Hello,

We run indoor drone-racing evenings and sell to the pilots who come. We want our own ready-built ducted FPV quadcopter: a tiny craft flown through video goggles, in the 65 mm class (motor to motor across the diagonal). We expect to sell 20,000 a year, plus spare parts.

It must weigh no more than 30 g ready to fly. Our carry case has bays 90 x 90 mm and 80 mm deep, and the craft goes in nose forward with its aerials on. A charge should last three minutes of racing, and full thrust should be at least 1.5 times the weight, so that pilots can save a bad dive.

Pilots already own one-cell, 250 mAh high-voltage stick batteries, 42 x 11.4 x 6.4 mm, with a two-pin PH socket of 2.0 mm pitch in one end. The craft must take these, and a pilot must be able to change one without tools. Spare frames must also accept boards with the usual 26 x 26 mm mounting pattern. Control is on 2.4 GHz and video on 5.8 GHz, and both must reach across a sports hall.

It flies only in dry rooms, but it hits walls, gates and chair legs all evening. Please allow for a 10 N knock on a foot, a duct, the lens or the top. People and curtains must be kept off the blade tips. A pilot should be able to replace any broken part at the table with a small screwdriver.

A small plastics moulder will make it and assemble it by hand. Its moulds can have two side slides at most. The thinnest wall it can fill is between 0.6 and 1 mm, depending on the plastic. The assembly bench can press, screw and solder, but does no gluing.

Regards

---

**What an evening of racing asks**

The 30 g limit governs everything. I plan for 26.7 g, which weighs 0.26 N, so the 10 N knock is about 38 times the craft's weight. Three minutes from 250 mAh allows a mean of 5 A at most. I budget 17 W, or 17 / 3.8 = 4.5 A.

**Four ducts around a 26 mm pattern**

The 65 mm diagonal puts the rotor axes 23 mm forward or aft and 23 mm to the side of the centre. With the board square to the nose, its mounting posts would stand 14.1 mm from the rotor axes, inside the ducts. Turned by 45 degrees, the posts stand 18.4 mm from the centre, in the gaps between the ducts.

The 90 mm bay would allow duct lips of 22 mm radius. Each lip would then pass 1.4 mm from a post's axis, and a screw head of 1.7 mm radius could not be lowered past it. I choose a lip radius of 17.8 mm, a 32 mm bore and a 31 mm propeller. The plan is then 2 x (23 + 17.8) = 81.6 mm square.

The cell lies lengthwise under the board, between 9.9 and 16.3 mm above the floor. The motor sockets are the feet.

**Motors and current**

Brushless motors last longer, but four of them need 24 power switches on a board this small. Brushed motors need four. I take coreless brushed motors, 6 x 15 mm with a 0.8 mm shaft, driving directly.

At 17,000 rpm/V they give 0.56 mN m/A. Full throttle at 2 A is 1.1 mN m at about 45,000 rpm. In a race the electronics take up to 0.6 A of the 4.5 A. That leaves about 1 A per motor from the cell. At steady part throttle the freewheel diodes raise this to about 1.3 A in the winding, or 0.7 mN m against a continuous rating of 0.6. That rating is missed, so the current must come down or a stronger motor be chosen, and motor heating is to be tested.

The board limits each motor to 2.5 A and all four to 8.4 A, so the cell gives at most 9 A. It is rated for 7.5 A continuous and 15 A in bursts. The motor's two oiled bronze sleeves carry the propeller. Opposite corners turn the same way, so the craft yaws by speeding up one diagonal pair.

**Propellers that run close to the wall**

The propellers are nylon (PA6), moulded at 30.8 mm. They swell to 31 mm in room air, which leaves 0.5 mm at the tip. Polycarbonate is stiffer, but the moulder fills it only from 1 mm, and these blades thin to about 0.6 mm. The tips reach 73 m/s. For an even blade the pull at the root is about ρv²/2 = 1,140 x 73² / 2 = 3 MPa, which is small for nylon. Each hub presses onto the bare shaft. It is solid, because core holes between the blades would leave 0.43 mm beside the bore, and the moulder needs 0.6 mm or more.

**One frame from a mould without slides**

Separate ducts would need joints at every corner, so ducts, struts, motor sockets, board seats and battery cradle are one polypropylene moulding. Polycarbonate at 1 mm in place of polypropylene at 0.8 mm would take the frame from about 5 g to 5 x (1.2 x 1.0) / (0.9 x 0.8) = 8.3 g. That would use up the whole mass allowance. Polypropylene also flexes enough for the snaps that hold the motors and the cell.

The mould opens along the rotor axes. The cradle's bars over the cell and its hoops under it are therefore staggered along its length, so that neither hides the other from the tool.

Each motor is pressed into a socket whose ribs are 5.91 mm across for the 6 mm can. Two 0.1 mm barbs close over its shoulder. A 2.2 mm hole in the foot passes the 2 mm shank of a small screwdriver, which pushes out a worn motor. A 1.6 mm hole would call for a separate pin.

**A cell that clicks in**

A rubber band alone would hold the cell, but bands get lost, and the cell could slide in a crash. Instead, two sprung jaws lift it against the bars with an estimated 3 N. Its nose faces a stop with 0.3 mm of play, and its rear end rises 0.7 mm in front of a catch. The pilot presses it down and pulls it out. Two pegs remain for a band.

**Keeping motor shake from the gyroscope**

At 45,000 rpm an unbalanced propeller shakes the frame at 750 Hz. The FR4 board therefore rests only on four silicone grommets. Processor, gyroscope, receiver, display processor and video transmitter share this one board, which saves the plugs and wires between separate ones.

Four M1.2 screws go into the posts. Three also hold the canopy, whose feet bear on the post tops, so tightening them squeezes the grommets by a fixed 0.4 mm.

**A camera that looks where the craft goes**

A hinged camera would add a joint for every crash to shift. I fix it at 20 degrees up, so the view is level at a forward acceleration of tan 20° = 0.36 g. It snaps into a polypropylene canopy with a 0.75 mm wall. The canopy needs two slides for the lens opening, which is all the moulder has. The open back gives access to the plugs.

**Wires and aerials**

Motor leads turn under each can, leave through a window in the foot and run inward to plugs under the board. The 22 AWG battery pair is pinched in a clip beside the cradle and stays inside the 81.6 mm square. The video aerial is a 26 mm dipole, half of the 52 mm wavelength at 5.8 GHz, and clips to the back of the canopy, leaning 30° from upright. The 2.4 GHz whip has a 0.5 mm pin that plugs into a spring socket on the board, as a soldered whip could not be changed at the table.

**Assembly and repair**

1. Press in the motors.
2. Plug the whip into the soldered board, snap in the grommets, lower the board onto the posts and plug in the motors from below.
3. Drive the rear screw and plug in the aerial's cable.
4. Snap the camera into the canopy, fit the canopy with three screws, then plug in the camera and clip up the aerial.
5. Press on the propellers by hand of rotation, then slide in the cell.

Canopy, propellers, motors and whip come off without soldering. A frame change means moving everything across, and the battery lead stays on the board.

**Check against the brief**

- 65 mm diagonal: met.
- Mass: to be tested. I estimate 26.7 g against 30 g.
- Case bay: met, 81.6 mm square and about 70 mm high.
- Three minutes: to be tested as drawn, missed once grilles and bars guard the blades. As drawn it takes 4.5 x 3 / 60 = 0.22 Ah, about 90% of a full cell.
- Thrust of 1.5 times the weight: to be tested. I estimate 48 to 56 g, at least 1.8 times.
- Battery size and plug: met for fit. The plug's heating is to be tested, as the PH catalogue rating is 2 A and a race takes 4.5 A in the mean. Unless the socket's maker confirms 5 A in the mean and 9 A at most, the current must fall or the buyer be asked for another plug.
- Battery change without tools: to be tested. To pass the catch, the cell needs the full 0.7 mm of room under it.
- 26 x 26 mm pattern: met for the spacing. Whether other boards' holes and corners suit the grommets and the seats' rims is to be tested.
- Radio range: to be tested. The transmitter's output parts will need trimming on the first boards.
- 10 N knocks: missed on a foot, to be tested elsewhere. I estimate 13 MPa for the lens and 15 MPa for the canopy roof, against a yield of about 30 MPa. A knock on one foot reaches about 30 MPa where the side webs meet their seat, so it has no margin. The webs are drawn doubled there, to 1.8 mm, and must be thickened further, by an amount to be worked out, as stiffer webs also draw more of the load. The duct rim has no estimate yet and needs one before release.
- Blade tips guarded: met at the sides, where the tips turn between 20 and 22 mm above the floor and the duct wall runs from 15.8 to 24 mm; missed above and below, where the ducts are open. A clip-on grille above and closer bars between the struts below must keep fingers and curtains out; their gaps and loss of thrust are to be worked out.
- Repair with a small screwdriver: partly missed. It is enough for canopy, propellers and motors, and the whip pulls out by hand, but a broken battery lead needs soldering. The lead must get a 9 A plug at the board; which one fits between board and cradle is to be worked out.
- Two slides at most, and no gluing at the bench: met.
- 20,000 a year: not shown. Moulding and bench time per craft are to be worked out.
- Thin walls: to be tested for the canopy's wall of 0.75 mm, the frame's posts and motor sockets, which thin to about 0.7 mm, and the blade edges, which taper to 0.25 mm. Beside the propeller's bore the solid hub leaves 2.35 - 0.42 = 1.9 mm.

Some weak spots stay open. A flat fall onto a hard floor may yield the slim struts from about 0.3 m; thicker ones would cost mass and block air, so their best section is still to be found. The small motor plugs carry 2 A at full throttle, twice their 1 A catalogue rating. Plugs rated for the board's 2.5 A limit must replace them. The lens stands 0.2 mm ahead of its hood and takes frontal knocks itself; if the 10 N test damages it, the hood must be lengthened. The whip crosses above one propeller, which can catch it if it is bent down. A snag can also turn it or pull it out of its socket, and control is then lost. The board therefore stops the motors when the radio signal is lost, and the craft drops. The whip must still be led clear of the blades and held against a pull.

**Blades still within reach**

The model that follows doesn't have the grilles, the closer bars, the thicker webs, the stronger motor plugs, the cure for the motors' overload, the whip's new path or the battery lead's plug yet, and all hold up its release: they must be in it before moulds and boards are ordered, and nobody may fly it among people without the grilles and bars. Together they may add 2 g at most. At 28.7 g the motors' 3.9 A grows by about (28.7 / 26.7)^1.5 = 1.11 times to 4.3 A, and three minutes take (4.3 + 0.6) x 3 / 60 = 0.25 Ah, nearly the whole cell. The craft then needs 43 g of thrust, against an estimate of 48 g or more. Neither sum counts the loss in the grilles and bars. Thrust can spare about 10% for it, but the cell only 2%, and bars close enough to stop a finger will take more. Three minutes are then missed, so the mean current must come down by that loss, through mass saved elsewhere or a propeller that draws less. Thrust and flight time are to be tested with the grilles and bars fitted.

design.py (build123d, millimetres) builds the pieces and their assembly, and ends with product, the parts list, where each made piece names the folder of its shop programs. Part 1 of 2:

FILE: design.py
"""A 65 mm ducted, brushed FPV quadcopter."""
from math import acos, atan2, cos, degrees, hypot, radians, sin, sqrt, tan

from build123d import *

# Frame and canopy are drawn with X forward, Y left and Z up from the floor.
NOSE = Rot(0, 0, -45)
UPRIGHT = (Align.CENTER, Align.CENTER, Align.MIN)
WALL = 0.9  # webs and ribs
SKIN = 0.8
DRAFT = 1

# Ducts
ARM = 65 / 2
DUCT_R, LIP_R = 16, 17.8
DUCT_BOTTOM, THROAT, DUCT_TOP = 15.8, 21.8, 24
LIP_LAND, BELL_R = 0.55, 2.9
SEAM_W, SEAM_H = 0.3, 0.06  # a fine seam crosses each bell mouth over each strut, and each side leg of the canopy

# Motor: coreless 0615 with a 0.8 shaft
CAN_D, CAN_L, CAN_EDGE = 6, 15, 0.5
SHAFT_D, SHAFT_OUT = 0.8, 5
MOTOR_Z = 3.2
CAN_WALL, CAP_H = 0.25, 0.9
TUBE_D, BUSH_D, BUSH_L, TUBE_Z = 2, 1.6, 1.3, 4
MAGNET_D, MAGNET_L = 4.2, 9.4
COIL_D, COIL_BORE, COIL_Z, COIL_L = 5.2, 4.5, 3, 11.2
COMMUTATOR_D, BRUSH_T, BRUSH_POST = 1.5, 0.1, 1.9
TAG_PITCH, TAG_L, CAN_CRIMP = 1.4, 0.2, 0.15

# Motor pods and their struts
POD_BORE, POD_RIB_W, POD_RIB_L = CAN_D - 0.09, 0.7, 2  # four ribs grip the can at two levels
POD_BARB, BARB_RAMP = 0.1, 20  # two opposite ribs end in barbs over its shoulder; the sleeve goes oval to let it by
POD_TOP, POD_WAIST = 18.5, 10.3
POD_MOUTH = CAN_D + 2 * (POD_TOP - POD_WAIST) * tan(radians(0.6))
POD_TOP_R, POD_WAIST_R = 3.83, 3.92  # a full wall round the can
STIRRUP_W, LEAD_WAY, PUSH_HOLE = 2.4, 2.6, 2.2
SOLE_R, SOLE_H = 1.8, 1.9  # the flat and the round of each foot
ROOT_W, ROOT_L = 1.5, 0.9  # each strut blends into its duct
STRUT_OVER = [(4.8, 14.6), (7.3, 16.1), (11, 17.7), (16.2, 18.4)]  # radius, height
STRUT_UNDER = [(3.4, POD_WAIST + 0.1), (6.2, 12.6), (8.8, 14.2), (11.5, 15.2), (16.2, DUCT_BOTTOM + 0.1)]

# Board stack, on the 26 x 26 whoop pattern
PATTERN = 26
POST_R = PATTERN / sqrt(2)
POST_D, PILOT_D = 2.4, 0.95
SEAT_Z, SEAT_T, SEAT_R = 19.1, 1.2, 3.55
GROMMET_D, FLANGE_UNDER, FLANGE_OVER = 4.8, 0.9, 1.3
WAIST_D, GROMMET_GRIP, GROMMET_SQUEEZE = 3.3, 0.1, 0.4  # tight on post and board, and squeezed between seat and screw
BOARD_W, BOARD_T = 27.2, 0.8
EAR_R, EAR_MOUTH, EAR_TIP = 2.5, 2.6, 1.6  # each corner is a C that the grommet's waist snaps into
BOARD_Z = SEAT_Z + FLANGE_UNDER
BOARD_TOP = BOARD_Z + BOARD_T
FOOT_Z = BOARD_TOP + FLANGE_OVER
HEAD_D, HEAD_CROWN, HEAD_H = 3.4, 2.2, 0.9
SCREW_D, SCREW_L = 1.2, 4

# Webs between the ducts
WEB_BOTTOM, GUSSET_TOP = DUCT_BOTTOM + 0.1, DUCT_TOP - 0.25
END_WEB_X, END_WEB_TOP = 21.35, 21.1
SIDE_WEB_OFF, SIDE_WEB_TOP = 11.7, 21.5
CUP_TOP, CUP_BORE = 21.1, EAR_R + 0.25
SEAT_FLARE = 5.6
KEEL_Z, KEEL_T, KEEL_REACH = 16.9, 0.9, 18.4  # the side webs run on under their seat, doubled on their inner side, and a rib ties them
FIN_T = 1.2
PEG_D, PEG_Z, PEG_TIP = 1.1, 20.2, 23.5

# Battery cradle and cell
CELL_L, CELL_W, CELL_H, CELL_REAR, CELL_HEAD = 42, 11.4, 6.4, -23.3, 3
CELL_Z, CELL_PLAY, CELL_DIP = 9.9, 0.25, 0.7  # the cell dips to pass the catch
CRADLE_END, HOOP_W, CRADLE_T = 10, 2.6, 0.9
CRADLE_Z, ROOF_Z = CELL_Z - CELL_DIP - CRADLE_T, CELL_Z + CELL_H
RAIL_Y, RAIL_Z, RAIL_TOP = CELL_W / 2 + CELL_PLAY, 14.3, 18.3
BAR_X, BAR_W = 6.1, 1.5
JAW_W, JAW_TIP, JAW_SHOE, JAW_PRELOAD = 5, 0.7, 1.5, 0.7  # two sprung jaws, drawn free, lift the cell against the bars
STOP_X, STOP_W, STOP_H = CELL_REAR + CELL_L + 0.3, 5.5, 2.8  # the cell's nose meets a stop under the front seat
CATCH_W, CATCH_L = 5, 1.8  # its head rises in front of a catch on the rear web, and is pressed down to come out
CLIP_H, CLIP_GRIP, CLIP_REAR = 1.7, 0.1, -15.1  # the battery's pair is pinched between two fingers beside the cradle

# Propeller, 31 mm: heights from the underside of the hub
PROP_D, BLADES, PROP_Z = 30.8, 3, 19.2  # the nylon swells to 31 in room air
HUB_D, HUB_H = 4.8, 5.4
PROP_BORE, PROP_GRIP = SHAFT_D + 0.04, 0.03  # three flats in the bore crush on the shaft, and spare the hub its hoop strain
BLADE_EDGE = 0.25
BLADE = [  # station, chord in plan, height of trailing edge, of leading edge, camber, thickness along the axis
    (1, 1.7, 1.1, 4.1, 0.1, 1.3), (2.6, 3.05, 1.2, 4.2, 0.25, 1), (4.5, 4.4, 1.3, 4.3, 0.4, 0.8), (7, 5.55, 1.4, 4.2, 0.5, 0.72),
    (10.3, 5.75, 1.5, 3.8, 0.5, 0.68), (13.2, 4.6, 1.5, 3.1, 0.35, 0.65), (15.7, 2.3, 1.5, 2.2, 0.15, 0.62)]
AEROFOIL = [(0, 0), (0.04, 0.45), (0.12, 0.85), (0.3, 1), (0.5, 1), (0.75, 1), (0.9, 0.9), (0.97, 0.5), (1, 0)]  # share of the chord from the trailing edge, share of the thickness between edge and crest

# Canopy
TILT = 20
CAMERA = Plane((1.3, 0, 37.4), x_dir=(0, 1, 0), z_dir=(cos(radians(TILT)), 0, sin(radians(TILT))))  # front of the housing, on the lens axis
SHELL = 0.75
HOUSING_TOP, HOUSING_W, HOUSING_DEEP, HOUSING_FRONT = 9, 15, 6, 3.9
SIDE_TOP, FLARE, TOE = 47.5, (8.4, 32), 12.4  # the side walls run past the roof, start to spread, and meet the legs
HOUSING_BACK = [(-7.6, 44.7), (-5.3, 34), (-4.3, 34), (-3.1, 32.1), (-2.7, 29)]  # x, z of the open back
DECK_Z, KNEE_Z = 27.7, 25.7
SHOE_IN, FOOT_R, FOOT_T = 14.8, 2.4, 0.8
ARCH, KNEE, HEEL = (7, 5.8), (4.4, 13.4), (-2.85, 12)  # corners of the deck's left half
PEAK, NOTCH, NOSE_TIP, SHOULDER = (6.4, 2.6, 31), (6.6, 5.5, DECK_Z), (13.6, 1.2, DECK_Z), (3.9, 11.8, DECK_Z)  # corners of the facets
HEEL_RIB_X, HEEL_RIB = -2.45, [(8.1, 31), (9.6, 26), (15.2, 22.7), (15.2, 27.3), (11.5, 27.3), (9.3, 28.6)]  # y, z of the gusset under each side leg
RING_R, RING_L, HOOD_ANGLE = 6.3, 5.2, 80
BROW_H, BROW_L = 0.6, 2.2  # the hood turns up at its front
BEAD_H, BEAD_L, BEAD_ANGLE, BEAD_PLAY = 0.4, 2, 70, 0.05  # a bead in the hood and one in the lip snap behind the bezel, and take a knock on the lens
PAD_AT, PAD_L, PAD_H, PAD_T = (-4.4, 35.3), 2.2, 2.6, 0.15  # x, z of a low pad at the back of each side wall
HOOK_W, HOOK_L, BARB = 3.6, 1.5, 0.6
SHELF_W, SHELF_L, GUIDE_X, GUIDE_Z, CAMERA_PLAY = 6, 2.2, -2.2, 34.5, 0.05  # a shelf and two guides locate the camera
EYE = (-8.3, -5.7, 43.6)  # holds the aerial's cable

# Camera, along its axis from the front of the housing
BEZEL_D, BEZEL_BACK, LENS_FRONT, BARREL_D, COLLAR_D, GLASS_D, GLASS_Z = 10, 4.2, 5.4, 7, 8.4, 5.6, 3.8
HOLDER_W, SENSOR_W, SENSOR_H, SENSOR_T = 10.4, 12.8, 14, 0.8
SENSOR_TOP = HOUSING_TOP - SHELL - 0.1

# Aerials, in the board's axes
COAX_D, COAX_RUN = 1.13, [(-10.8, 26), (-11.2, 31.5), (-10.7, 37)]  # x, z
AERIAL_JACK = (-6.4, 1.8)
UFL_D, UFL_H, UFL_CABLE_Z, UFL_FERRULE = 2, 1.25, 1.6, 2  # Hirose U.FL
SLEEVE_LEAN, SLEEVE_D, SLEEVE_NECK = 30, 4.2, 3.3
STEM_UNDER, STEM_OVER, STEM_R = 1.5, 0.4, 6.5  # the cable under and over the eye, and its bend to the sleeve
SLEEVE_L, AERIAL_L = 14, 26
WHIP_PAD, WHIP_TIP = (-7.8, 5.8), (-31, 12.5, 29.8)
WHIP_ROOT, WHIP_PIN, WHIP_HOLE = 1.5, 0.5, 1.3
WHIP_SOCKET_D, WHIP_SOCKET_L = 1.2, 2  # a spring socket in the board takes the whip's pin
WHIP_D, WHIP_SLEEVE_D, WHIP_SLEEVE_L = 0.9, 1.5, 9

# Connectors, in the board's axes: x, y, turn
MOTOR_SOCKETS = [(10.4, 5, 90), (5, 10.4, 180), (-10.4, -5, 270), (-5, -10.4, 0)]
CAMERA_SOCKET = (-3, 10.4, 0)
PICO_PITCH, PICO_W, PICO_H, PICO_FLOOR, PICO_HOLE, PICO_OFF, PLUG_OUT = 1.25, 3.2, 4.2, 1.2, 0.5, 0.45, 1.2  # Molex PicoBlade 53047 and 51021
PH_PITCH, PH_W, PH_T, PH_NOSE, PH_L, PH_PIN, PH_CONTACT, PH_TAIL = 2, 5.9, 4.5, 4.3, 6, 0.5, 1.1, 1.5  # JST PH
SHRINK_L, SHRINK_WALL = 3.5, 0.25  # heat-shrink from the plug's back, over each joint and onto its lead
SUPPLY_PADS, SUPPLY_HOLE = [(-12, 2.1), (-12, 4.8)], 1.1

# Leads, forward, left and up; a motor's pair has a middle line and half the step between its two wires
LEAD_D, SUPPLY_D, BEND = 0.6, 1.7, 3.05  # 22 AWG silicone for the battery; the tightest bend, in diameters
MOTOR_RUN = [((22.6, 17.4, 5.8), (0.55, 0, 0)), ((21.2, 14.4, 11.1), (0.4, -0.2, 0)), ((14, 12.3, 12.3), (0.1, -0.3, 0.3)), ((7, 11.3, 10.9), (0.15, 0, 0.45))]
CLIP_Y = RAIL_Y + CRADLE_T + (SUPPLY_D - CLIP_GRIP) / 2
SUPPLY_RUNS = [  # red and black drop through the clip, run aft clear of the cell's way, and turn into the plug inside the ducts' outline
    [(-10, -CLIP_Y, 18.3), (-10, -CLIP_Y, 7.6), (-39.8, -13.6, 8)], [(-11.8, -CLIP_Y, 18.2), (-11.8, -CLIP_Y, 9.4), (-38, -11.8, 9.5)]]

# Rotors: name, bearing from the nose, sense seen from above, angle of a blade at rest
ROTORS = [("front left", 45, 1, 12), ("rear left", 135, -1, 67), ("rear right", 225, 1, 58), ("front right", 315, -1, 26)]


def slope(height, angle=DRAFT):
    return height * tan(radians(angle))


def mirrored(half):
    """A whole outline from its left half."""
    return [*half, *[(x, -y) for x, y in reversed(half)]]


def upright(half):
    """A whole section from its right half."""
    return [*half, *[(-x, y) for x, y in reversed(half)]]


def ring(outside, bore, length, z=0):
    with BuildPart() as tube:
        with BuildSketch(Plane.XY.offset(z)):
            Circle(outside / 2)
            Circle(bore / 2, mode=Mode.SUBTRACT)
        extrude(amount=length)
    return tube.part


# ---------------------------------------------------------------- frame
def stirrup_band():
    """The drafted slab that holds a pod's stirrup."""
    with BuildPart() as band:
        with BuildSketch(Plane.YZ):
            Polygon(*upright([(STIRRUP_W / 2, 0), (STIRRUP_W / 2 + slope(POD_TOP), POD_TOP)]), align=None)
        extrude(amount=CAN_D, both=True)
    return band.part


def pod_rib(barbed):
    """A rib in the pod's sleeve, with a pad at each end."""
    bore, root, shoulder = POD_BORE / 2, POD_MOUTH / 2 + 0.1, MOTOR_Z + CAN_L - CAN_EDGE
    eased, crest = bore + slope(POD_RIB_L, 0.6), (CAN_D / 2 - POD_BARB, shoulder + 0.3)
    lead_in = [(crest[0] + slope(POD_TOP - crest[1], BARB_RAMP), POD_TOP), crest] if barbed else [(root - 0.05, POD_TOP)]
    with BuildPart() as rib:
        with BuildSketch(Plane.XZ):
            Polygon((root + 0.2, POD_WAIST), (root + 0.2, POD_TOP), *lead_in, (eased, shoulder + 0.15), (bore, shoulder + 0.15 - POD_RIB_L), (root, shoulder - POD_RIB_L - 1),
                    (root, POD_WAIST + POD_RIB_L + 1), (eased, POD_WAIST + POD_RIB_L), (bore, POD_WAIST), align=None)
        extrude(amount=POD_RIB_W, both=True)
        with BuildSketch(Plane.YZ):
            Polygon(*upright([(POD_RIB_W / 2 + slope(POD_TOP - POD_WAIST), POD_WAIST), (POD_RIB_W / 2, POD_TOP)]), align=None)
        extrude(amount=CAN_D, mode=Mode.INTERSECT)
    return rib.part


def duct_seam():
    """A low ridge up the inside of the bell mouth."""
    low, high = (DUCT_R - SEAM_H + 0.04, THROAT + 0.2), (LIP_R - LIP_LAND - SEAM_H, DUCT_TOP + SEAM_H / 2)
    with BuildPart() as seam:
        with BuildSketch(Plane.XZ):
            with BuildLine():
                RadiusArc(low, high, BELL_R)
                Polyline(high, (LIP_R - 0.1, high[1]), (LIP_R - 0.1, DUCT_TOP - 0.3), (DUCT_R + 0.7, DUCT_TOP - 0.9), (DUCT_R + 0.3, THROAT), low)
            make_face()
        extrude(amount=SEAM_W / 2, both=True)
    return seam.part


def duct_unit():
    """One duct with its four struts and motor pod, about the motor's axis."""
    foot_r, outer = DUCT_R - slope(THROAT - DUCT_BOTTOM), DUCT_R + SKIN
    bore, mouth, band, ribs, seam = POD_BORE / 2, POD_MOUTH / 2, stirrup_band(), [pod_rib(barbed) for barbed in (False, True)], duct_seam()
    with BuildPart() as unit:
        with BuildSketch(Plane.XZ):  # pod: sleeve, stirrup and foot
            with BuildLine():
                Polyline((0, 0), (0, MOTOR_Z), (bore, MOTOR_Z), (bore, POD_WAIST), (CAN_D / 2, POD_WAIST), (mouth, POD_TOP - 0.3), (mouth + 0.1, POD_TOP),
                         (POD_TOP_R, POD_TOP), (POD_WAIST_R, POD_WAIST), (bore + SKIN, SOLE_H))
                RadiusArc((bore + SKIN, SOLE_H), (SOLE_R, 0), 2.1)
                Line((SOLE_R, 0), (0, 0))
            make_face()
        revolve(axis=Axis.Z)
        with BuildPart(mode=Mode.SUBTRACT):  # windows on both sides of the stirrup
            Cylinder(CAN_D, POD_WAIST, align=UPRIGHT)
            Cone(bore - 0.25, bore - 0.25 + slope(POD_WAIST), POD_WAIST, align=UPRIGHT, mode=Mode.SUBTRACT)
            add(band, mode=Mode.SUBTRACT)
        with BuildPart(mode=Mode.SUBTRACT):  # the stirrup's draft runs on up through the sleeve
            with Locations((0, 0, MOTOR_Z)):
                Cone(bore + 0.005, bore + 0.005 + slope(POD_TOP - MOTOR_Z, 0.55), POD_TOP - MOTOR_Z, align=UPRIGHT)
            add(band, mode=Mode.INTERSECT)
        with BuildSketch(Plane.XZ):  # room under the motor's cap for the leads to turn
            Polygon(*upright([(LEAD_WAY / 2 - 0.05, SKIN), (LEAD_WAY / 2, MOTOR_Z)]), align=None)
        extrude(amount=bore, both=True, mode=Mode.SUBTRACT)
        Cone(PUSH_HOLE / 2, PUSH_HOLE / 2 + 0.1, MOTOR_Z, align=UPRIGHT, mode=Mode.SUBTRACT)  # for the screwdriver that pushes a worn motor out
        for rib, turn in zip(ribs, (0, 90)):
            with PolarLocations(0, 2, turn):
                add(rib)
        with BuildSketch(Plane.XZ):  # duct with its bell mouth
            with BuildLine():
                Polyline((outer, THROAT - 0.2), (foot_r + SKIN, DUCT_BOTTOM), (foot_r, DUCT_BOTTOM), (DUCT_R, THROAT))
                RadiusArc((DUCT_R, THROAT), (LIP_R - LIP_LAND, DUCT_TOP), BELL_R)
                Polyline((LIP_R - LIP_LAND, DUCT_TOP), (LIP_R, DUCT_TOP), (LIP_R, DUCT_TOP - LIP_LAND))
                RadiusArc((LIP_R, DUCT_TOP - LIP_LAND), (outer, THROAT - 0.2), -3.5)
            make_face()
        revolve(axis=Axis.Z)
        with BuildPart(mode=Mode.PRIVATE) as strut:
            with BuildSketch(Plane.XZ):
                with BuildLine():
                    Spline(*STRUT_UNDER)
                    Line(STRUT_UNDER[-1], STRUT_OVER[-1])
                    Spline(*STRUT_OVER)
                    RadiusArc(STRUT_OVER[0], (POD_WAIST_R + 0.15, 15.2), 0.6)  # blend into the rib on the pod
                    Polyline((POD_WAIST_R + 0.15, 15.2), (POD_TOP_R + 0.1, POD_TOP - 0.2), (3.4, POD_TOP - 0.2), STRUT_UNDER[0])
                make_face()
            extrude(amount=WALL, both=True)
            with BuildSketch(Plane.YZ):  # drafted from below
                Polygon(*upright([(SKIN / 2 + slope(THROAT - POD_WAIST, 0.6) - 0.03, POD_WAIST), (SKIN / 2 - 0.03, THROAT)]), align=None)
            extrude(amount=LIP_R, mode=Mode.INTERSECT)
            with BuildSketch(Plane.XY.offset(STRUT_UNDER[-1][1])):  # blend into the duct
                with BuildLine():
                    flank = TangentArc((foot_r - ROOT_L, SKIN / 2 - 0.02), (foot_r + 0.1, ROOT_W / 2), tangent=(1, 0))
                    Polyline(flank @ 1, (foot_r + 0.3, 0), (foot_r - ROOT_L, 0), flank @ 0)
                make_face()
                mirror(about=Plane.XZ)
            extrude(amount=STRUT_OVER[-1][1] - STRUT_UNDER[-1][1] - 0.15)
        with PolarLocations(0, 4, 45):
            add([strut.part, seam])
    return unit.part


def web(outline, thick):
    """An upright web in the XZ plane, drafted from its top edge down."""
    with BuildPart() as plate:
        extrude(Plane.XZ * outline, amount=thick, both=True)
        with BuildSketch(Plane.YZ):
            Polygon(*upright([(thick / 2 - 0.01, RAIL_Z), (thick / 2 + slope(DUCT_TOP - RAIL_Z, 0.55), DUCT_TOP)]), align=None)
        extrude(amount=ARM, both=True, mode=Mode.INTERSECT)
    return plate.part


def end_web():
    """Joins the two front or the two rear ducts; its gussets run up under their lips."""
    under = SEAT_Z - SEAT_T - 0.1
    with BuildSketch() as outline:
        with BuildLine():
            Polyline((0, under), (0, END_WEB_TOP), (4.6, END_WEB_TOP), (5.1, GUSSET_TOP), (7.5, GUSSET_TOP), (7.5, WEB_BOTTOM), (6.2, WEB_BOTTOM))
            Spline((6.2, WEB_BOTTOM), (4.8, 16.9), (0, under), tangents=[(-1, 0.9), (-1, 0)])  # clears the cell
        make_face()
        mirror(about=Plane.YZ)
    return outline.sketch


def side_web():
    """Joins a side post to a duct, along the duct's diagonal, and meets its fellow under the seat."""
    cup, under = PATTERN / 2 + CUP_BORE - 0.1, SEAT_Z - SEAT_T
    with BuildSketch() as outline:
        with BuildLine():
            Polyline((cup + 1, KEEL_Z), (SIDE_WEB_OFF - 0.4, KEEL_Z), (SIDE_WEB_OFF - 0.4, under + 0.1), (cup, under + 0.1), (cup, SIDE_WEB_TOP),
                     (18.2, SIDE_WEB_TOP), (18.7, GUSSET_TOP), (22, GUSSET_TOP), (22, WEB_BOTTOM), (20.3, WEB_BOTTOM))
            TangentArc((cup + 1, KEEL_Z), (20.3, WEB_BOTTOM), tangent=(1, 0))
        make_face()
    return outline.sketch


def fin():
    """Runs from a duct's inner strut under the board to the cradle, and is as deep as the rail where it meets it."""
    inner, duct, board = (RAIL_Y + WALL / 2) * sqrt(2), ARM - DUCT_R, BOARD_W / 2 + 0.4
    with BuildSketch() as outline:
        Polygon((inner, RAIL_Z + 0.1), (inner + 1.5, RAIL_Z + 0.1), (board, WEB_BOTTOM), (duct, WEB_BOTTOM), (duct, GUSSET_TOP), (ARM - LIP_R - 0.1, GUSSET_TOP),
                (board, RAIL_TOP - 0.1), (inner, RAIL_TOP - 0.1), align=None)
        fillet(outline.vertices().filter_by(lambda v: abs(v.X - board) < 0.01), 1)
    return outline.sketch


def webs():
    """Each web's outline and thickness, with the places of its copies."""
    return [(end_web(), WALL, [Pos(x, 0) * Rot(0, 0, 90) for x in (END_WEB_X, -END_WEB_X)]),
            (side_web(), WALL, [Rot(0, 0, turn) * Pos(0, side * SIDE_WEB_OFF) for turn, side in ((45, 1), (135, -1), (225, 1), (315, -1))]),
            (fin(), FIN_T, PolarLocations(0, 4, 45).locations)]


def duct_room():
    """The air inside a duct, out to the middle of its wall."""
    middle = DUCT_R + SKIN / 2 - 0.05
    with BuildPart() as room:
        with BuildSketch(Plane.XZ):
            Polygon((0, 0), (middle, 0), (middle, THROAT + 0.2), (middle + 0.4, THROAT + 1.2), (LIP_R - 0.3, DUCT_TOP - 0.2), (0, DUCT_TOP - 0.2), align=None)
        revolve(axis=Axis.Z)
    return room.part


def cradle_side():
    """A rail with the legs of its jaw and its two hoops."""
    with BuildSketch() as side:
        Polygon(*upright([(JAW_W / 2, CRADLE_Z), (JAW_W / 2 + 0.3, RAIL_Z), (CRADLE_END - HOOP_W - 1.2, RAIL_Z), (CRADLE_END - HOOP_W, CRADLE_Z), (CRADLE_END, CRADLE_Z),
                          (CRADLE_END + 0.3, RAIL_Z + CLIP_H + 0.2), (BAR_X + BAR_W, RAIL_TOP)]), align=None)
        fillet(side.vertices().filter_by(lambda v: abs(v.Y - RAIL_Z) < 0.01), 0.6)
    return side.sketch


def cradle():
    """Two rails with two bars above the cell, a hoop under it at each end, and a sprung jaw on each side."""
    lean, floor, shoe = slope(RAIL_Z - CRADLE_Z), CRADLE_Z + CRADLE_T, CELL_Z + JAW_PRELOAD
    inner, outer, side = RAIL_Y - lean, RAIL_Y + CRADLE_T, cradle_side()
    with BuildPart() as part:
        with BuildSketch(Plane.YZ):
            Polygon(*upright([(outer - lean, CRADLE_Z), (outer, RAIL_Z), (outer + slope(RAIL_TOP - RAIL_Z), RAIL_TOP)]), align=None)
            with BuildSketch(mode=Mode.SUBTRACT) as bay:
                Polygon(*upright([(inner, floor), (RAIL_Y, RAIL_Z), (RAIL_Y + slope(RAIL_TOP - RAIL_Z), RAIL_TOP)]), align=None)
                fillet(bay.vertices().group_by(Axis.Y)[0], 0.4)
        extrude(amount=CRADLE_END + 1, both=True)
        extrude(Plane.XZ * side, amount=CELL_W, both=True, mode=Mode.INTERSECT)
        with BuildSketch(Plane.XZ) as bars:  # between the roots of the fins
            with Locations((BAR_X, ROOF_Z), (-BAR_X, ROOF_Z)):
                Rectangle(BAR_W, RAIL_TOP - ROOF_Z, align=(Align.CENTER, Align.MIN))
            fillet(bars.vertices().group_by(Axis.Y)[0], 0.4)
        extrude(amount=RAIL_Y + CRADLE_T / 2, both=True)
        with BuildSketch(Plane.XZ):  # the jaws' shoes, which the cell rides over
            with BuildLine():
                crown = ThreePointArc((0.1 - JAW_W / 2, floor - 0.1), (0, shoe), (JAW_W / 2 - 0.1, floor - 0.1))
                Line(crown @ 1, crown @ 0)
            make_face()
        extrude(amount=JAW_TIP + JAW_SHOE, both=True)
        with Locations((0, 0, CRADLE_Z)):  # gap between the jaws
            Box(JAW_W + 1, 2 * JAW_TIP, shoe, align=UPRIGHT, mode=Mode.SUBTRACT)
    return part.part


def cell_stop():
    """A plate under the front seat, with two ribs to the web."""
    face, top, low = STOP_X, SEAT_Z - SEAT_T + 0.1, ROOF_Z - STOP_H
    with BuildPart() as stop:
        with BuildSketch(Plane.XZ):
            Polygon((face, top), (face + slope(top - low), low), (face + WALL + 0.1, low), (END_WEB_X + 0.3, top), align=None)
        extrude(amount=STOP_W, both=True)
        with BuildSketch(Plane.YZ):
            Polygon(*upright([(STOP_W / 2 - slope(top - low), low), (STOP_W / 2, top)]), align=None)
        extrude(amount=ARM, mode=Mode.INTERSECT)
        with BuildSketch(Plane.XY.offset(low)):
            with Locations((face + WALL + 0.15, 0)):
                Rectangle(STOP_W, STOP_W - 2 * WALL, align=(Align.MIN, Align.CENTER))
        extrude(amount=top - low, taper=DRAFT, mode=Mode.SUBTRACT)
    return stop.part


def cell_catch():
    """A lip behind the rear web: the cell slides in under its ramp."""
    face, tip, under = CELL_REAR, ROOF_Z - CELL_DIP, SEAT_Z - SEAT_T
    with BuildPart() as catch:
        with BuildSketch(Plane.XZ) as section:
            Polygon((face, tip), (face, ROOF_Z + 0.5), (-END_WEB_X, under), (-END_WEB_X, SEAT_Z + 0.5), (face - CATCH_L, ROOF_Z + 0.8), (face - CATCH_L, ROOF_Z + 0.4), (face - 0.5, tip), align=None)
            fillet(section.vertices().group_by(Axis.Y)[0], 0.2)
        extrude(amount=CATCH_W / 2, both=True)
    return catch.part


def lead_clip():
    """The right rail runs on aft as one finger, and the other stands on the fin; the duct's wall narrows their mouth."""
    inner = RAIL_Y + CRADLE_T
    outer = inner + SUPPLY_D - CLIP_GRIP
    with BuildPart() as clip:
        with BuildSketch(Plane.XY.offset(RAIL_Z + 0.2)) as plan:
            Polygon((-CRADLE_END + 1, -inner + 0.01), (-CRADLE_END + 1, -RAIL_Y - 0.05), (CLIP_REAR, -RAIL_Y - 0.05), (CLIP_REAR, -inner + 0.01), align=None)
            fillet(plan.vertices().group_by(Axis.X)[0], 0.35)
            Polygon((-outer, -outer), (CLIP_REAR, -outer), (CLIP_REAR, -outer - 2 * WALL), (-outer - 2 * WALL, -outer - 2 * WALL), align=None)
            with Locations((-ARM / sqrt(2), -ARM / sqrt(2))):
                Circle(LIP_R + 0.1, mode=Mode.SUBTRACT)
        extrude(amount=CLIP_H - 0.2)
    return clip.part


def seats(rim=0.0):
    """The four seats in plan; the front and the rear one flare into their webs."""
    with BuildSketch() as plan:
        with PolarLocations(POST_R, 4):
            Circle(SEAT_R + rim)
        with PolarLocations(POST_R, 2):
            Polygon(*mirrored([(END_WEB_X - POST_R, SEAT_FLARE + rim), (0, SEAT_R + rim)]), align=None)
        Rectangle(2 * END_WEB_X, 2 * ARM, mode=Mode.INTERSECT)
    return plan.sketch


def seat_cheeks():
    """Two gussets that brace an end seat against its web."""
    with BuildPart() as cheeks:
        with BuildSketch(Plane.XZ.offset(SEAT_R)):
            Polygon((POST_R, SEAT_Z), (END_WEB_X, SEAT_Z), (END_WEB_X, CUP_TOP), (POST_R + 1.2, CUP_TOP), (POST_R, SEAT_Z + 0.5), align=None)
        extrude(amount=SKIN, dir=(0, 1, 0))
        mirror(about=Plane.XZ)
    return cheeks.part


def seat_keels():
    """Double the two webs of the left seat, from their lower edge up to its face."""
    with BuildPart() as keels:
        with BuildSketch(Plane.XY.offset(KEEL_Z)):
            inner, outer = SIDE_WEB_OFF - WALL / 2 - KEEL_T, SIDE_WEB_OFF - 0.3
            Polygon((inner + 0.5, inner + 0.5), (inner + 1, inner), (KEEL_REACH - 2, inner), (KEEL_REACH, outer), (outer, outer), align=None, rotation=45)
            mirror(about=Plane.YZ)
        extrude(amount=SEAT_Z - KEEL_Z)
    return keels.part


def make_frame():
    room, unit, seat_plan, cheeks, keels = duct_room(), duct_unit(), seats(), seat_cheeks(), seat_keels()
    cell_bay = [cradle(), cell_stop(), cell_catch(), lead_clip()]
    plates = [(web(outline, thick), places) for outline, thick, places in webs()]
    with BuildPart() as frame:
        for plate, places in plates:
            with Locations(*places):
                add(plate)
        with PolarLocations(ARM, 4, 45, rotate=False):
            add(room, mode=Mode.SUBTRACT)
            add(unit)
        add(cell_bay)
        with BuildSketch(Plane.XY.offset(SEAT_Z - SEAT_T)):  # seats of the grommets
            add(seat_plan)
        extrude(amount=SEAT_T)
        with Locations(Rot(0, 0, 0), Rot(0, 0, 180)):
            add(cheeks)
        with BuildSketch(Plane.XY.offset(SEAT_Z)):  # rim round the outside of each side seat
            with Locations((0, POST_R), (0, -POST_R)):
                Circle(SEAT_R)
                Circle(CUP_BORE, mode=Mode.SUBTRACT)
            Rectangle(4 * SEAT_R, 2 * POST_R, mode=Mode.SUBTRACT)
        extrude(amount=CUP_TOP - SEAT_Z)
        with BuildSketch(Plane.XY.offset(KEEL_Z + 0.1)):  # rib under each side seat
            with Locations((0, POST_R + 1), (0, -POST_R - 1)):
                Rectangle(2 * SEAT_R - 1.2, WALL)
        extrude(amount=SEAT_Z - SEAT_T - KEEL_Z - 0.1)
        with Locations(Rot(0, 0, 0), Rot(0, 0, 180)):
            add(keels)
        for side in (1, -1):  # pegs for a rubber band
            with BuildSketch(Plane((0, side * PEG_TIP, PEG_Z), z_dir=(0, -side, 0))):
                Circle(PEG_D / 2)
            extrude(amount=PEG_TIP - POST_R - SEAT_R + WALL / 2)
        with Locations((0, 0, SEAT_Z)):  # posts
            with PolarLocations(POST_R, 4):
                Cone(POST_D / 2 + slope(FOOT_Z - SEAT_Z, 0.7), POST_D / 2, FOOT_Z - SEAT_Z, align=UPRIGHT)
        chamfer([e for e in frame.edges().filter_by(GeomType.CIRCLE) if abs(e.center().Z - FOOT_Z) < 0.01 and abs(e.radius - POST_D / 2) < 0.01], 0.2)
        with Locations((0, 0, FOOT_Z)):
            with PolarLocations(POST_R, 4):
                CounterSinkHole(PILOT_D / 2, SCREW_D / 2, FOOT_Z - SEAT_Z + SEAT_T, 60)
    return frame.part


# ---------------------------------------------------------------- propellers
def camber_line(chord, trailing, leading, camber):
    return [(u * chord, trailing + u * (leading - trailing) + 4 * u * (1 - u) * camber) for u, _ in AEROFOIL]


def blade_section(station, chord, trailing, leading, camber, thick):
    """A thin cambered aerofoil, square to the straight trailing edge."""
    middle = camber_line(chord, trailing, leading, camber)
    halves = [(BLADE_EDGE + share * (thick - BLADE_EDGE)) / 2 for _, share in AEROFOIL]
    with BuildSketch(Plane.YZ.offset(station)) as section:
        with BuildLine():
            over, under = [Spline(*[(y, z + side * half) for (y, z), half in zip(middle, halves)]) for side in (1, -1)]
            Line(over @ 0, under @ 0)
            Line(over @ 1, under @ 1)
        make_face()
    return section.sketch


def make_propeller_ccw():
    sections = [blade_section(*row) for row in BLADE]
    with BuildPart() as blade:
        loft(sections)
        Cylinder(PROP_D / 2, HUB_H, align=UPRIGHT, mode=Mode.INTERSECT)
    with BuildPart() as propeller:
        Cone(HUB_D / 2 + slope(HUB_H) / 2, HUB_D / 2 - slope(HUB_H) / 2, HUB_H, align=UPRIGHT)
        fillet(propeller.edges().sort_by(Axis.Z)[-1], 0.3)
        with PolarLocations(0, BLADES):
            add(blade.part)
        with BuildSketch():  # the shaft bottoms in its bore
            Circle(PROP_BORE / 2)
            RegularPolygon(SHAFT_D / 2 - PROP_GRIP, BLADES, major_radius=False, rotation=90, mode=Mode.INTERSECT)
        extrude(amount=MOTOR_Z + CAN_L + SHAFT_OUT - PROP_Z, mode=Mode.SUBTRACT)
        Cone(PROP_BORE / 2 + 0.2, PROP_BORE / 2 - 0.1, 0.5, align=UPRIGHT, mode=Mode.SUBTRACT)  # lead-in
    return propeller.part


def make_propeller_cw():
    other_hand = make_propeller_ccw()
    with BuildPart() as propeller:
        add(mirror(other_hand, about=Plane.XZ, mode=Mode.PRIVATE))
    return propeller.part


# ---------------------------------------------------------------- canopy
def facet(*corners):
    """The plane through three corners, looking up."""
    a, b, c = map(Vector, corners)
    normal = (b - a).cross(c - a)
    return Plane(a, z_dir=normal if normal.Z > 0 else -normal)


def hump(inset=0.0):
    """The faceted rise from the deck to the housing; with inset, the room under it."""
    flip = lambda p: (p[0], -p[1], p[2])
    shared = [(PEAK, flip(PEAK), (3, 0, PEAK[2] + 0.6)), (PEAK, flip(PEAK), NOSE_TIP), (PEAK, SHOULDER, (0, *SHOULDER[1:]))]
    with BuildPart() as whole:
        for flank, rear in (((PEAK, NOTCH, SHOULDER), 0), ((PEAK, NOTCH, NOSE_TIP), 3)):
            with BuildPart():
                with Locations((rear, 0, DECK_Z - 0.1 - 2 * inset)):
                    Box(ARM, ARM, 8, align=(Align.MIN, Align.CENTER, Align.MIN))
                for corners in (*shared, flank):
                    for side in (corners, map(flip, corners)):
                        split(bisect_by=facet(*side).offset(-inset), keep=Keep.BOTTOM)
    return whole.part


def housing(inset=0.0):
    """The camera's housing, which flares into the side legs, run on past its open back; with inset, the room in it."""
    top, waist, toe, low = (HOUSING_W / 2 - 0.1 - inset, SIDE_TOP), (FLARE[0] - inset, FLARE[1] - inset / 4), (TOE - inset / 4, DECK_Z - 0.05 - inset), DECK_Z - 1 - inset
    with BuildPart() as box:
        with BuildSketch(Plane.YZ.offset(HOUSING_FRONT - inset)):
            with BuildLine():
                side = Line(top, waist)
                TangentArc(waist, toe, tangent=side % 1)
                Polyline(toe, (toe[0], low), (0, low), (0, top[1]), top)
            make_face()
            mirror(about=Plane.YZ)
        extrude(amount=-ARM / 2)
        split(bisect_by=CAMERA.offset(-inset), keep=Keep.BOTTOM)
        split(bisect_by=Plane(CAMERA.origin + CAMERA.y_dir * (HOUSING_TOP - inset), z_dir=CAMERA.y_dir), keep=Keep.BOTTOM)
        if not inset:
            roof = box.faces().sort_by(Axis.Z)[-1]
            front = box.faces().filter_by(CAMERA).sort_by(SortBy.AREA)[-1]
            fillet(roof.edges().sort_by(Axis.X)[1:] + front.edges().filter_by(lambda e: abs(e.center().Y) > 5), 0.7)
    return box.part


def side_marks():
    """The pad at the back of each side wall, and the seam across each side leg."""
    (x, z), (waist, height) = PAD_AT, FLARE
    wall = lambda up: waist + (HOUSING_W / 2 - 0.1 - waist) * (z + up - height) / (SIDE_TOP - height)
    with BuildPart() as marks:
        with BuildSketch(Plane.YZ.offset(x + PAD_L / 2)):
            Polygon(*[(wall(up) + out, z + up) for out, up in ((-0.3, -PAD_H / 2), (PAD_T, -PAD_H / 2), (PAD_T, PAD_H / 2), (-0.3, PAD_H / 2))], align=None)
        extrude(amount=-2 * PAD_L)
        with Locations(((HEEL[0] + KNEE[0]) / 2, TOE + SEAM_W, DECK_Z)):
            Box(KNEE[0] - HEEL[0] - 0.6, SEAM_W, 2 * SEAM_H)
        mirror(about=Plane.XZ)
    return marks.part


def under_legs():
    """The arches between the deck and the board."""
    under = DECK_Z - SHELL
    with BuildPart() as room:
        for plane, mode in ((Plane.XZ, Mode.ADD), (Plane.YZ, Mode.INTERSECT)):
            with BuildSketch(plane) as arch:
                Polygon(*upright([(SHOE_IN + slope(5), FOOT_Z - 1), (SHOE_IN, under)]), align=None)
                fillet(arch.vertices().group_by(Axis.Y)[-1], 1.2)
            extrude(amount=ARM, both=True, mode=mode)
        with BuildSketch(Plane.XY.offset(FOOT_Z - 1)):  # each leg's end is cored out between its cheeks
            with PolarLocations(0, 3, -90, 270):
                Polygon(*mirrored([(POST_R - HEAD_D / 2 - 0.1 - SHELL, 1.7), (SHOE_IN - 2, 2.1)]), align=None)
        extrude(amount=under - FOOT_Z + 0.4, taper=DRAFT)
    return room.part


def behind_canopy():
    """All that lies behind the housing's open back."""
    (x, _), (_, top) = HOUSING_BACK[-1], HOUSING_BACK[0]
    with BuildPart() as room:
        with BuildSketch(Plane.XZ):
            Polygon(*HOUSING_BACK, (x - 0.05, FOOT_Z), (-ARM, FOOT_Z), (-ARM, top), align=None)
        extrude(amount=TOE + 0.1, both=True)
    return room.part


def touch(foot, corner, side):
    """The angle on a round foot at which a leg's edge from corner runs into it."""
    x, y = corner[0] - foot[0], corner[1] - foot[1]
    return degrees(atan2(y, x) + side * acos(FOOT_R / hypot(x, y)))


def round_lens(outline, angle, middle):
    """An outline of radii and heights, turned through angle about the lens axis; middle is 90 on top."""
    with BuildPart() as sector:
        with BuildSketch(Plane.XZ.rotated((0, 0, middle - angle / 2))):
            Polygon(*outline, align=None)
        revolve(axis=Axis.Z, revolution_arc=angle)
    return CAMERA.location * sector.part


def make_canopy():
    outside, marks, inside = [hump(), housing()], side_marks(), [hump(SHELL), housing(SHELL), under_legs(), behind_canopy()]
    bore, foot_top, wall_middle = BEZEL_D / 2 + CAMERA_PLAY, FOOT_Z + FOOT_T, housing(SHELL / 2)
    face, crest = BEZEL_BACK - BEAD_PLAY, BEZEL_D / 2 - BEAD_H
    bead = [(bore + 0.3, face - BEAD_L), (bore + 0.3, face), (crest, face), (crest, face - 0.2), (bore, face - BEAD_L)]
    brow = [(RING_R - 0.3, RING_L - BROW_L), (RING_R, RING_L - BROW_L), (RING_R + BROW_H, RING_L - 0.5), (RING_R + BROW_H - 0.2, RING_L), (RING_R - 0.3, RING_L)]
    guards = [round_lens(bead, BEAD_ANGLE, 90), round_lens(bead, BEAD_ANGLE, -90), round_lens(brow, HOOD_ANGLE, 90)]
    with BuildPart() as canopy:
        with BuildSketch(Plane.XY.offset(FOOT_Z)):  # three legs
            with BuildLine():
                start, end = touch((0, POST_R), KNEE, 1), touch((0, POST_R), HEEL, -1) + 360
                front = CenterArc((POST_R, 0), FOOT_R, 0, touch((POST_R, 0), ARCH, -1))
                left = CenterArc((0, POST_R), FOOT_R, start, end - start)
                Polyline(front @ 1, ARCH, KNEE, left @ 0)
                Polyline(left @ 1, HEEL, (HEEL[0], 0))
                mirror(about=Plane.XZ)
            make_face()
        extrude(amount=DECK_Z - FOOT_Z, taper=DRAFT)
        with BuildPart(mode=Mode.PRIVATE) as knee:  # each leg rounds down to its foot
            with BuildSketch(Plane.XZ):
                with BuildLine():
                    RadiusArc((POST_R - 0.2, KNEE_Z), (SHOE_IN, DECK_Z + 0.02), -4)
                    Polyline((SHOE_IN, DECK_Z + 0.02), (ARM, DECK_Z + 0.02), (ARM, foot_top), (POST_R + 0.1, foot_top), (POST_R - 0.2, KNEE_Z))
                make_face()
            extrude(amount=2 * FOOT_R, both=True)
            with Locations((POST_R, 0, foot_top)):
                Cone(HEAD_D / 2 + 0.1, HEAD_D / 2 + 0.1 + slope(6), 6, align=UPRIGHT)
                Cylinder(SCREW_D / 2 + 0.1, 4 * FOOT_T)
        with PolarLocations(0, 3, -90, 270):
            add(knee.part, mode=Mode.SUBTRACT)
        add(outside)
        add(marks)
        for room in inside:
            add(room, mode=Mode.SUBTRACT)
        with BuildSketch(Plane.YZ.offset(HEEL_RIB_X)):
            Polygon(*HEEL_RIB, align=None)
            mirror(about=Plane.YZ)
        extrude(amount=WALL)
        with BuildPart():  # lip under the lens and hood over it
            with BuildSketch(Plane(CAMERA.origin, x_dir=CAMERA.x_dir, z_dir=-CAMERA.y_dir)):
                Polygon((bore, -0.3), (RING_R + 0.1, -0.3), (RING_R, RING_L - 0.2), (RING_R - 0.2, RING_L), (bore + 0.45, RING_L), (bore + 0.04, BEZEL_BACK - BEAD_PLAY), align=None)
            revolve(axis=Axis(CAMERA.origin, CAMERA.z_dir))
            with BuildSketch(CAMERA.offset(-1)):
                reach = 2 * RING_R
                Polygon((0, 0), (reach, 0), (reach, reach / tan(radians(HOOD_ANGLE / 2))), align=None)
                mirror(about=Plane.YZ)
            extrude(amount=2 * RING_L, mode=Mode.SUBTRACT)
        add(guards)
        with BuildSketch(CAMERA):
            Circle(bore)
        extrude(amount=-2 * SHELL, mode=Mode.SUBTRACT)
        with BuildSketch(Plane(CAMERA.origin, x_dir=CAMERA.z_dir, z_dir=-CAMERA.x_dir)):  # hook behind the camera's board
            roof, catch, tip = HOUSING_TOP - SHELL, -HOUSING_DEEP, SENSOR_TOP - BARB  # its face leans, and wedges out the play
            Polygon((catch + 1, HOUSING_TOP - 0.1), (catch - HOOK_L, HOUSING_TOP - 0.1), (catch - HOOK_L, roof + 0.1), (catch - 0.45, tip), (catch - 0.2, tip),
                    (catch + 0.05, roof + 0.05), (catch + 1, roof + 0.05), align=None)
        extrude(amount=HOOK_W / 2, both=True)
        with BuildSketch(CAMERA.offset(-SHELL / 2)):  # shelf under the camera's holder
            with Locations((0, -HOLDER_W / 2 - CAMERA_PLAY)):
                Rectangle(SHELF_W, SHELL, align=(Align.CENTER, Align.MAX))
        extrude(amount=-SHELF_L - SHELL / 2)
        with BuildPart():  # guides beside it
            with BuildSketch(Plane.YZ.offset(GUIDE_X)):
                inner = HOLDER_W / 2 + CAMERA_PLAY
                Polygon((inner + 0.6, GUIDE_Z), (HOUSING_W, GUIDE_Z), (HOUSING_W, SIDE_TOP), (inner - 0.05, SIDE_TOP), (inner + 0.05, GUIDE_Z + 2), align=None)
                mirror(about=Plane.YZ)
            extrude(amount=SHELL / 2, both=True)
            add(wall_middle, mode=Mode.INTERSECT)
        with BuildSketch(Plane.XY.offset(EYE[2] - SHELL / 2)):  # open eye for the aerial
            with Locations(EYE[:2]):
                with Locations((0.4, 0)):
                    RectangleRounded(3, COAX_D + 2 * SHELL, 0.6)
                Circle(COAX_D / 2 - 0.02, mode=Mode.SUBTRACT)
                Rectangle(2, COAX_D - 0.25, align=(Align.MAX, Align.CENTER), mode=Mode.SUBTRACT)
        extrude(amount=SHELL)
    return canopy.part


# ---------------------------------------------------------------- board and its mounting
def make_flight_board():
    with BuildPart() as board:
        with BuildSketch() as outline:
            Rectangle(BOARD_W, BOARD_W)
            with PolarLocations(POST_R, 4, 45):  # an eye for each grommet
                Circle(EAR_R)
            fillet(outline.vertices().filter_by(lambda v: abs(max(abs(v.X), abs(v.Y)) - BOARD_W / 2) < 0.01), 0.6)
            with PolarLocations(POST_R, 4, 45):  # its mouth flares from a throat that is narrower than the waist
                Circle(WAIST_D / 2, mode=Mode.SUBTRACT)
                Polygon(*mirrored([(0, EAR_MOUTH / 2), (EAR_TIP - 0.3, EAR_MOUTH / 2), (EAR_TIP, EAR_MOUTH / 2 + 0.3), (EAR_TIP, EAR_R), (2 * EAR_R, EAR_R)]), align=None, mode=Mode.SUBTRACT)
        extrude(amount=BOARD_T)
        for ways, sockets in ((2, MOTOR_SOCKETS), (3, [CAMERA_SOCKET])):
            with Locations(*[Pos(x, y) * Rot(0, 0, turn) for x, y, turn in sockets]):
                with Locations(*pin_row(ways)):
                    Hole(PICO_HOLE / 2)
        with Locations(*SUPPLY_PADS):
            Hole(SUPPLY_HOLE / 2)
        with Locations(WHIP_PAD):
            Hole(WHIP_HOLE / 2)
    return board.part


def make_grommet():
    """In its free shape; z = 0 is the face of its seat."""
    low, high = -GROMMET_SQUEEZE / 2, FOOT_Z - SEAT_Z + GROMMET_SQUEEZE / 2
    under, over = FLANGE_UNDER + GROMMET_GRIP / 2, FLANGE_UNDER + BOARD_T - GROMMET_GRIP / 2
    with BuildPart() as grommet:
        with BuildSketch(Plane.XZ) as section:
            bore, waist, rim = (POST_D - GROMMET_GRIP) / 2, WAIST_D / 2, GROMMET_D / 2
            Polygon((bore, low), (rim, low), (rim, under), (waist, under), (waist, over), (rim, over), (rim, high), (bore, high), align=None)
            chamfer(section.vertices().group_by(Axis.X)[0], 0.3)  # leads onto the post
            fillet(section.vertices().group_by(Axis.X)[-1], 0.3)
        revolve(axis=Axis.Z)
    return grommet.part


def make_screw():
    with BuildPart() as screw:
        Cylinder(HEAD_D / 2, 0.3, align=UPRIGHT)  # collar
        Cylinder(HEAD_CROWN / 2, HEAD_H, align=UPRIGHT)
        fillet(screw.edges().sort_by(Axis.Z)[-1], 0.3)
        with Locations((0, 0, -SCREW_L)):
            Cylinder(SCREW_D / 2, SCREW_L, align=UPRIGHT)
        chamfer(screw.edges().sort_by(Axis.Z)[0], 0.25)
        for plane in (Plane.XZ, Plane.YZ):  # cross recess PH00
            with BuildSketch(plane):
                Polygon((-0.25, 0.1), (0.25, 0.1), (0.7, HEAD_H), (-0.7, HEAD_H), align=None)
            extrude(amount=0.18, both=True, mode=Mode.SUBTRACT)
    return screw.part


# ---------------------------------------------------------------- motor, bought as one unit; z = 0 is the face of its cap
def make_motor_can():
    with BuildPart() as can:
        Cylinder(CAN_D / 2, CAN_L, align=UPRIGHT)
        fillet(can.edges().sort_by(Axis.Z)[-1], CAN_EDGE)
        fillet(can.edges().sort_by(Axis.Z)[0], CAN_CRIMP)
        Cylinder(CAN_D / 2 - CAN_WALL, CAN_L - 0.4, align=UPRIGHT, mode=Mode.SUBTRACT)
        Hole(TUBE_D / 2)
    return can.part


def make_motor_tube():
    return ring(TUBE_D, BUSH_D, CAN_L - TUBE_Z, TUBE_Z)


def make_motor_bush():
    return ring(BUSH_D, SHAFT_D + 0.03, BUSH_L)


def make_motor_magnet():
    return ring(MAGNET_D, TUBE_D, MAGNET_L, TUBE_Z)


def make_motor_coil():
    return ring(COIL_D, COIL_BORE, COIL_L, COIL_Z)


def make_motor_commutator():
    with BuildPart() as hub:
        with Locations((0, 0, COIL_Z)):  # the disc that carries the coil
            Cylinder(COIL_BORE / 2, 0.6, align=UPRIGHT)
        with Locations((0, 0, CAP_H + 0.3)):
            Cylinder(COMMUTATOR_D / 2, TUBE_Z - CAP_H - 0.4, align=UPRIGHT)
            with PolarLocations(COMMUTATOR_D / 2, 3):  # gaps between the segments
                Box(0.3, 0.1, COIL_Z - CAP_H - 0.3, align=UPRIGHT, mode=Mode.SUBTRACT)
        Hole(SHAFT_D / 2)
    return hub.part


def make_motor_shaft():
    with BuildPart() as shaft:
        with Locations((0, 0, CAP_H)):
            Cylinder(SHAFT_D / 2, CAN_L + SHAFT_OUT - CAP_H, align=UPRIGHT)
        chamfer(shaft.edges().filter_by(GeomType.CIRCLE), 0.1)
    return shaft.part


def make_motor_cap():
    with BuildPart() as cap:
        Cylinder(CAN_D / 2 - CAN_WALL, CAP_H, align=UPRIGHT)
        with Locations((0, 0, CAP_H)):  # posts of the brushes
            with PolarLocations(0, 2):
                with Locations((BRUSH_POST, COMMUTATOR_D / 2 + BRUSH_T + 0.25)):
                    Box(0.7, 0.5, 1.4, align=UPRIGHT)
        with Locations((0, 0, -TAG_L)):  # where the leads come out
            with GridLocations(TAG_PITCH, 0, 2, 1):
                Box(0.8, 0.8, TAG_L, align=UPRIGHT)
    return cap.part


def make_motor_brush():
    with BuildPart() as brush:
        with Locations((-0.6, COMMUTATOR_D / 2 - 0.02, CAP_H + 0.6)):
            Box(BRUSH_POST + 0.95, BRUSH_T + 0.02, 0.7, align=Align.MIN)
    return brush.part


# ---------------------------------------------------------------- camera, bought as one unit; z is its axis
def make_camera_lens():
    with BuildPart() as lens:
        with BuildSketch(Plane.XZ):
            bezel, barrel, glass = BEZEL_D / 2, BARREL_D / 2, GLASS_D / 2
            Polygon((1, -3), (barrel, -3), (barrel, BEZEL_BACK - 0.4), (bezel - 0.7, BEZEL_BACK), (bezel, BEZEL_BACK), (bezel, LENS_FRONT - 0.15), (bezel - 0.15, LENS_FRONT), (bezel - 0.7, LENS_FRONT), (bezel - 0.9, LENS_FRONT - 0.4),
                    (glass, LENS_FRONT - 0.7), (glass, GLASS_Z), (1.6, GLASS_Z), (1, 2), align=None)
        revolve(axis=Axis.Z)
    return lens.part

def make_camera_glass():
    with BuildPart() as glass:
        with BuildSketch(Plane.XZ):
            with BuildLine():
                Polyline((0, LENS_FRONT - 0.2), (0, GLASS_Z), (GLASS_D / 2, GLASS_Z), (GLASS_D / 2, GLASS_Z + 0.4))
                TangentArc((0, LENS_FRONT - 0.2), (GLASS_D / 2, GLASS_Z + 0.4), tangent=(1, 0))
            make_face()
        revolve(axis=Axis.Z)
    return glass.part


def make_camera_holder():
    back = SENSOR_T - HOUSING_DEEP
    with BuildPart() as holder:
        with BuildSketch(Plane.XY.offset(back)):
            RectangleRounded(HOLDER_W, HOLDER_W, 0.8)
        extrude(amount=-back - SHELL)  # its corners bear on the housing's front wall
        with Locations((0, 0, back)):
            Cylinder(COLLAR_D / 2, 1.4 - back, align=UPRIGHT)
            Box(HOLDER_W - 1.6, HOLDER_W - 1.6, 2, align=UPRIGHT, mode=Mode.SUBTRACT)
        Hole(BARREL_D / 2)  # M7 lens mount
    return holder.part


def make_camera_board():
    with BuildPart() as board:
        with BuildSketch(Plane.XY.offset(-HOUSING_DEEP)):
            with Locations((0, SENSOR_TOP - SENSOR_H / 2)):
                RectangleRounded(SENSOR_W, SENSOR_H, 1)
        extrude(amount=SENSOR_T)
        with Locations((0, 0, SENSOR_T - HOUSING_DEEP)):  # image sensor
            Box(5, 4.5, 0.7, align=UPRIGHT)
        with Locations((-2.5, 3.5, -HOUSING_DEEP - 0.6), (2.5, 3.5, -HOUSING_DEEP - 0.6)):  # regulator and crystal
            Box(2.5, 2, 0.6, align=UPRIGHT)
    return board.part


# ---------------------------------------------------------------- plugs, aerials and cell, all bought
def pin_row(ways, pitch=PICO_PITCH):
    return [((k - (ways - 1) / 2) * pitch, 0) for k in range(ways)]


def pico_section(ways):
    """What a PicoBlade plug fills, with the rib that keys it."""
    with BuildSketch() as section:
        with Locations((0, PICO_OFF)):
            Rectangle(ways * PICO_PITCH + 0.7, PICO_W - 1)
        with Locations((0, PICO_OFF + PICO_W / 2 - 0.5)):
            Rectangle(1, 0.5)
    return section.sketch


def pico_socket(ways):
    room = pico_section(ways)
    with BuildPart() as socket:
        with Locations((0, PICO_OFF)):
            Box(ways * PICO_PITCH + 1.75, PICO_W, PICO_H, align=UPRIGHT)
        extrude(Plane.XY.offset(PICO_FLOOR) * room, amount=PICO_H, mode=Mode.SUBTRACT)
        with Locations(*[(x, y, -BOARD_T - 0.4) for x, y in pin_row(ways)]):
            Cylinder(PICO_HOLE / 2 - 0.05, BOARD_T + 0.4 + PICO_H - 1, align=UPRIGHT)
    return socket.part


def pico_plug(ways):
    section = pico_section(ways)
    with BuildPart() as plug:
        extrude(Plane.XY.offset(PICO_FLOOR) * section, amount=PICO_H - PICO_FLOOR)
        with Locations((0, PICO_OFF, PICO_H)):
            Box(ways * PICO_PITCH + 1.75, PICO_W - 0.4, PLUG_OUT, align=UPRIGHT)
        with Locations(*pin_row(ways)):
            Cylinder(PICO_HOLE / 2 - 0.05, PICO_H - 0.8, align=UPRIGHT, mode=Mode.SUBTRACT)
    return plug.part


def make_motor_socket():
    return pico_socket(2)


def make_motor_plug():
    return pico_plug(2)


def make_camera_socket():
    return pico_socket(3)


def make_camera_plug():
    return pico_plug(3)


def make_aerial_jack():
    with BuildPart() as jack:
        Box(2.6, 2.6, 0.35, align=UPRIGHT)
        Cylinder(UFL_D / 2, UFL_H, align=UPRIGHT)
    return jack.part


def make_aerial_plug():
    with BuildPart() as plug:
        with Locations((0, 0, 0.35)):
            Cylinder(UFL_D / 2 + 0.3, 1.9, align=UPRIGHT)
        with Locations((0, 0, UFL_CABLE_Z)):  # ferrule
            Box(UFL_FERRULE, 1.4, 1.3, align=(Align.MAX, Align.CENTER, Align.CENTER))
        Cylinder(UFL_D / 2, UFL_H, align=UPRIGHT, mode=Mode.SUBTRACT)
    return plug.part


def make_video_aerial():
    """A sleeve dipole in heat-shrink, on the end of its stiff cable; the origin lies in the canopy's eye."""
    with BuildPart() as aerial:
        with BuildLine(Plane.XZ) as stem:
            straight = Line((0, -STEM_UNDER), (0, STEM_OVER))
            JernArc(straight @ 1, (0, 1), STEM_R, -SLEEVE_LEAN)
        with BuildSketch(Plane.XY.offset(-STEM_UNDER)):
            Circle(COAX_D / 2)
        sweep()
        root = Axis(stem.line @ 1, stem.line % 1)
        with BuildSketch(Plane(root.position, x_dir=(0, 1, 0), z_dir=Vector(0, 1, 0).cross(root.direction))) as section:
            neck, sleeve, tip = SLEEVE_NECK / 2, SLEEVE_D / 2, 0.8
            Polygon((0, 0), (neck, 0), (neck - 0.1, 2.6), (sleeve, 3.8), (sleeve, SLEEVE_L - 1.2), (tip, SLEEVE_L + 0.8), (tip, AERIAL_L), (0, AERIAL_L), align=None)
            fillet(section.vertices().filter_by(lambda v: v.X > 0.1), 0.4)
        revolve(axis=root)
    return aerial.part


def make_whip_socket():
    """A spring socket with a collar that sits on the board."""
    with BuildPart() as socket:
        with Locations((0, 0, -WHIP_SOCKET_L)):
            Cylinder(WHIP_SOCKET_D / 2, WHIP_SOCKET_L, align=UPRIGHT)
        Cylinder(WHIP_SOCKET_D / 2 + 0.2, 0.3, align=UPRIGHT)
        Hole(WHIP_PIN / 2)
    return socket.part


def make_receiver_whip():
    """A quarter-wave wire with a sleeve at its root; the origin is its hole in the board."""
    root = Vector(0, 0, WHIP_ROOT)
    way = Vector(WHIP_TIP) - Vector(*WHIP_PAD, BOARD_TOP) - root
    with BuildPart() as whip:
        with Locations((0, 0, 0.2 - WHIP_SOCKET_L)):
            Cylinder(WHIP_PIN / 2, WHIP_SOCKET_L - 0.2 + WHIP_ROOT, align=UPRIGHT)
        for d, start, length in ((WHIP_D, 0, way.length), (WHIP_SLEEVE_D, -0.5, WHIP_SLEEVE_L)):
            with BuildSketch(Plane(root, z_dir=way).offset(start)):
                Circle(d / 2)
            extrude(amount=length)
    return whip.part


def make_cell():
    """A stick cell along X; x = 0 is the face of its head."""
    with BuildPart() as cell:
        with BuildSketch(Plane.YZ.offset(CELL_HEAD)):
            RectangleRounded(CELL_W, CELL_H, 1)
        extrude(amount=CELL_L - CELL_HEAD)
        chamfer(cell.faces().sort_by(Axis.X)[-1].edges(), 0.6)
    return cell.part


def ph_section(grip=0.0):
    with BuildSketch() as section:
        Rectangle(PH_W - 1.1 + grip, PH_T - 1.1 + grip)
        with Locations((0, PH_T / 2 - 0.55)):  # key
            Rectangle(1.2, 1.1)
    return section.sketch


def make_cell_head():
    nose = ph_section(0.04)
    with BuildPart() as head:
        with BuildSketch(Plane.YZ):
            RectangleRounded(CELL_W - 0.2, CELL_H - 0.2, 1)
        extrude(amount=CELL_HEAD)
        extrude(Plane.YZ * nose, amount=-PH_NOSE)
        with BuildSketch(Plane.YZ):
            with Locations(*pin_row(2, PH_PITCH)):
                Rectangle(PH_CONTACT, PH_CONTACT)
        extrude(amount=PH_L, both=True, mode=Mode.SUBTRACT)
    return head.part


def make_cell_contact():
    """A box spring on one of the cell's tabs."""
    with BuildPart() as contact:
        with BuildSketch(Plane.YZ.offset(CELL_HEAD)):
            Rectangle(PH_CONTACT, PH_CONTACT)
            Rectangle(PH_PIN - 0.02, PH_PIN - 0.02, mode=Mode.SUBTRACT)
        extrude(amount=0.5 - CELL_HEAD - PH_NOSE)
    return contact.part


def make_battery_plug():
    room = ph_section()
    with BuildPart() as plug:
        Box(PH_L, PH_W, PH_T, align=(Align.MAX, Align.CENTER, Align.CENTER))
        extrude(Plane.YZ * room, amount=-PH_NOSE, mode=Mode.SUBTRACT)
        with BuildSketch(Plane.YZ):
            with Locations(*pin_row(2, PH_PITCH)):
                Rectangle(PH_PIN, PH_PIN)
        extrude(amount=-PH_L, mode=Mode.SUBTRACT)
    return plug.part


def make_battery_pin():
    with BuildPart() as pin:
        with BuildSketch(Plane.YZ.offset(-PH_L - PH_TAIL)):
            Rectangle(PH_PIN, PH_PIN)
        extrude(amount=PH_L + PH_TAIL - 0.9)
        chamfer(pin.faces().sort_by(Axis.X)[-1].edges(), 0.12)
    return pin.part
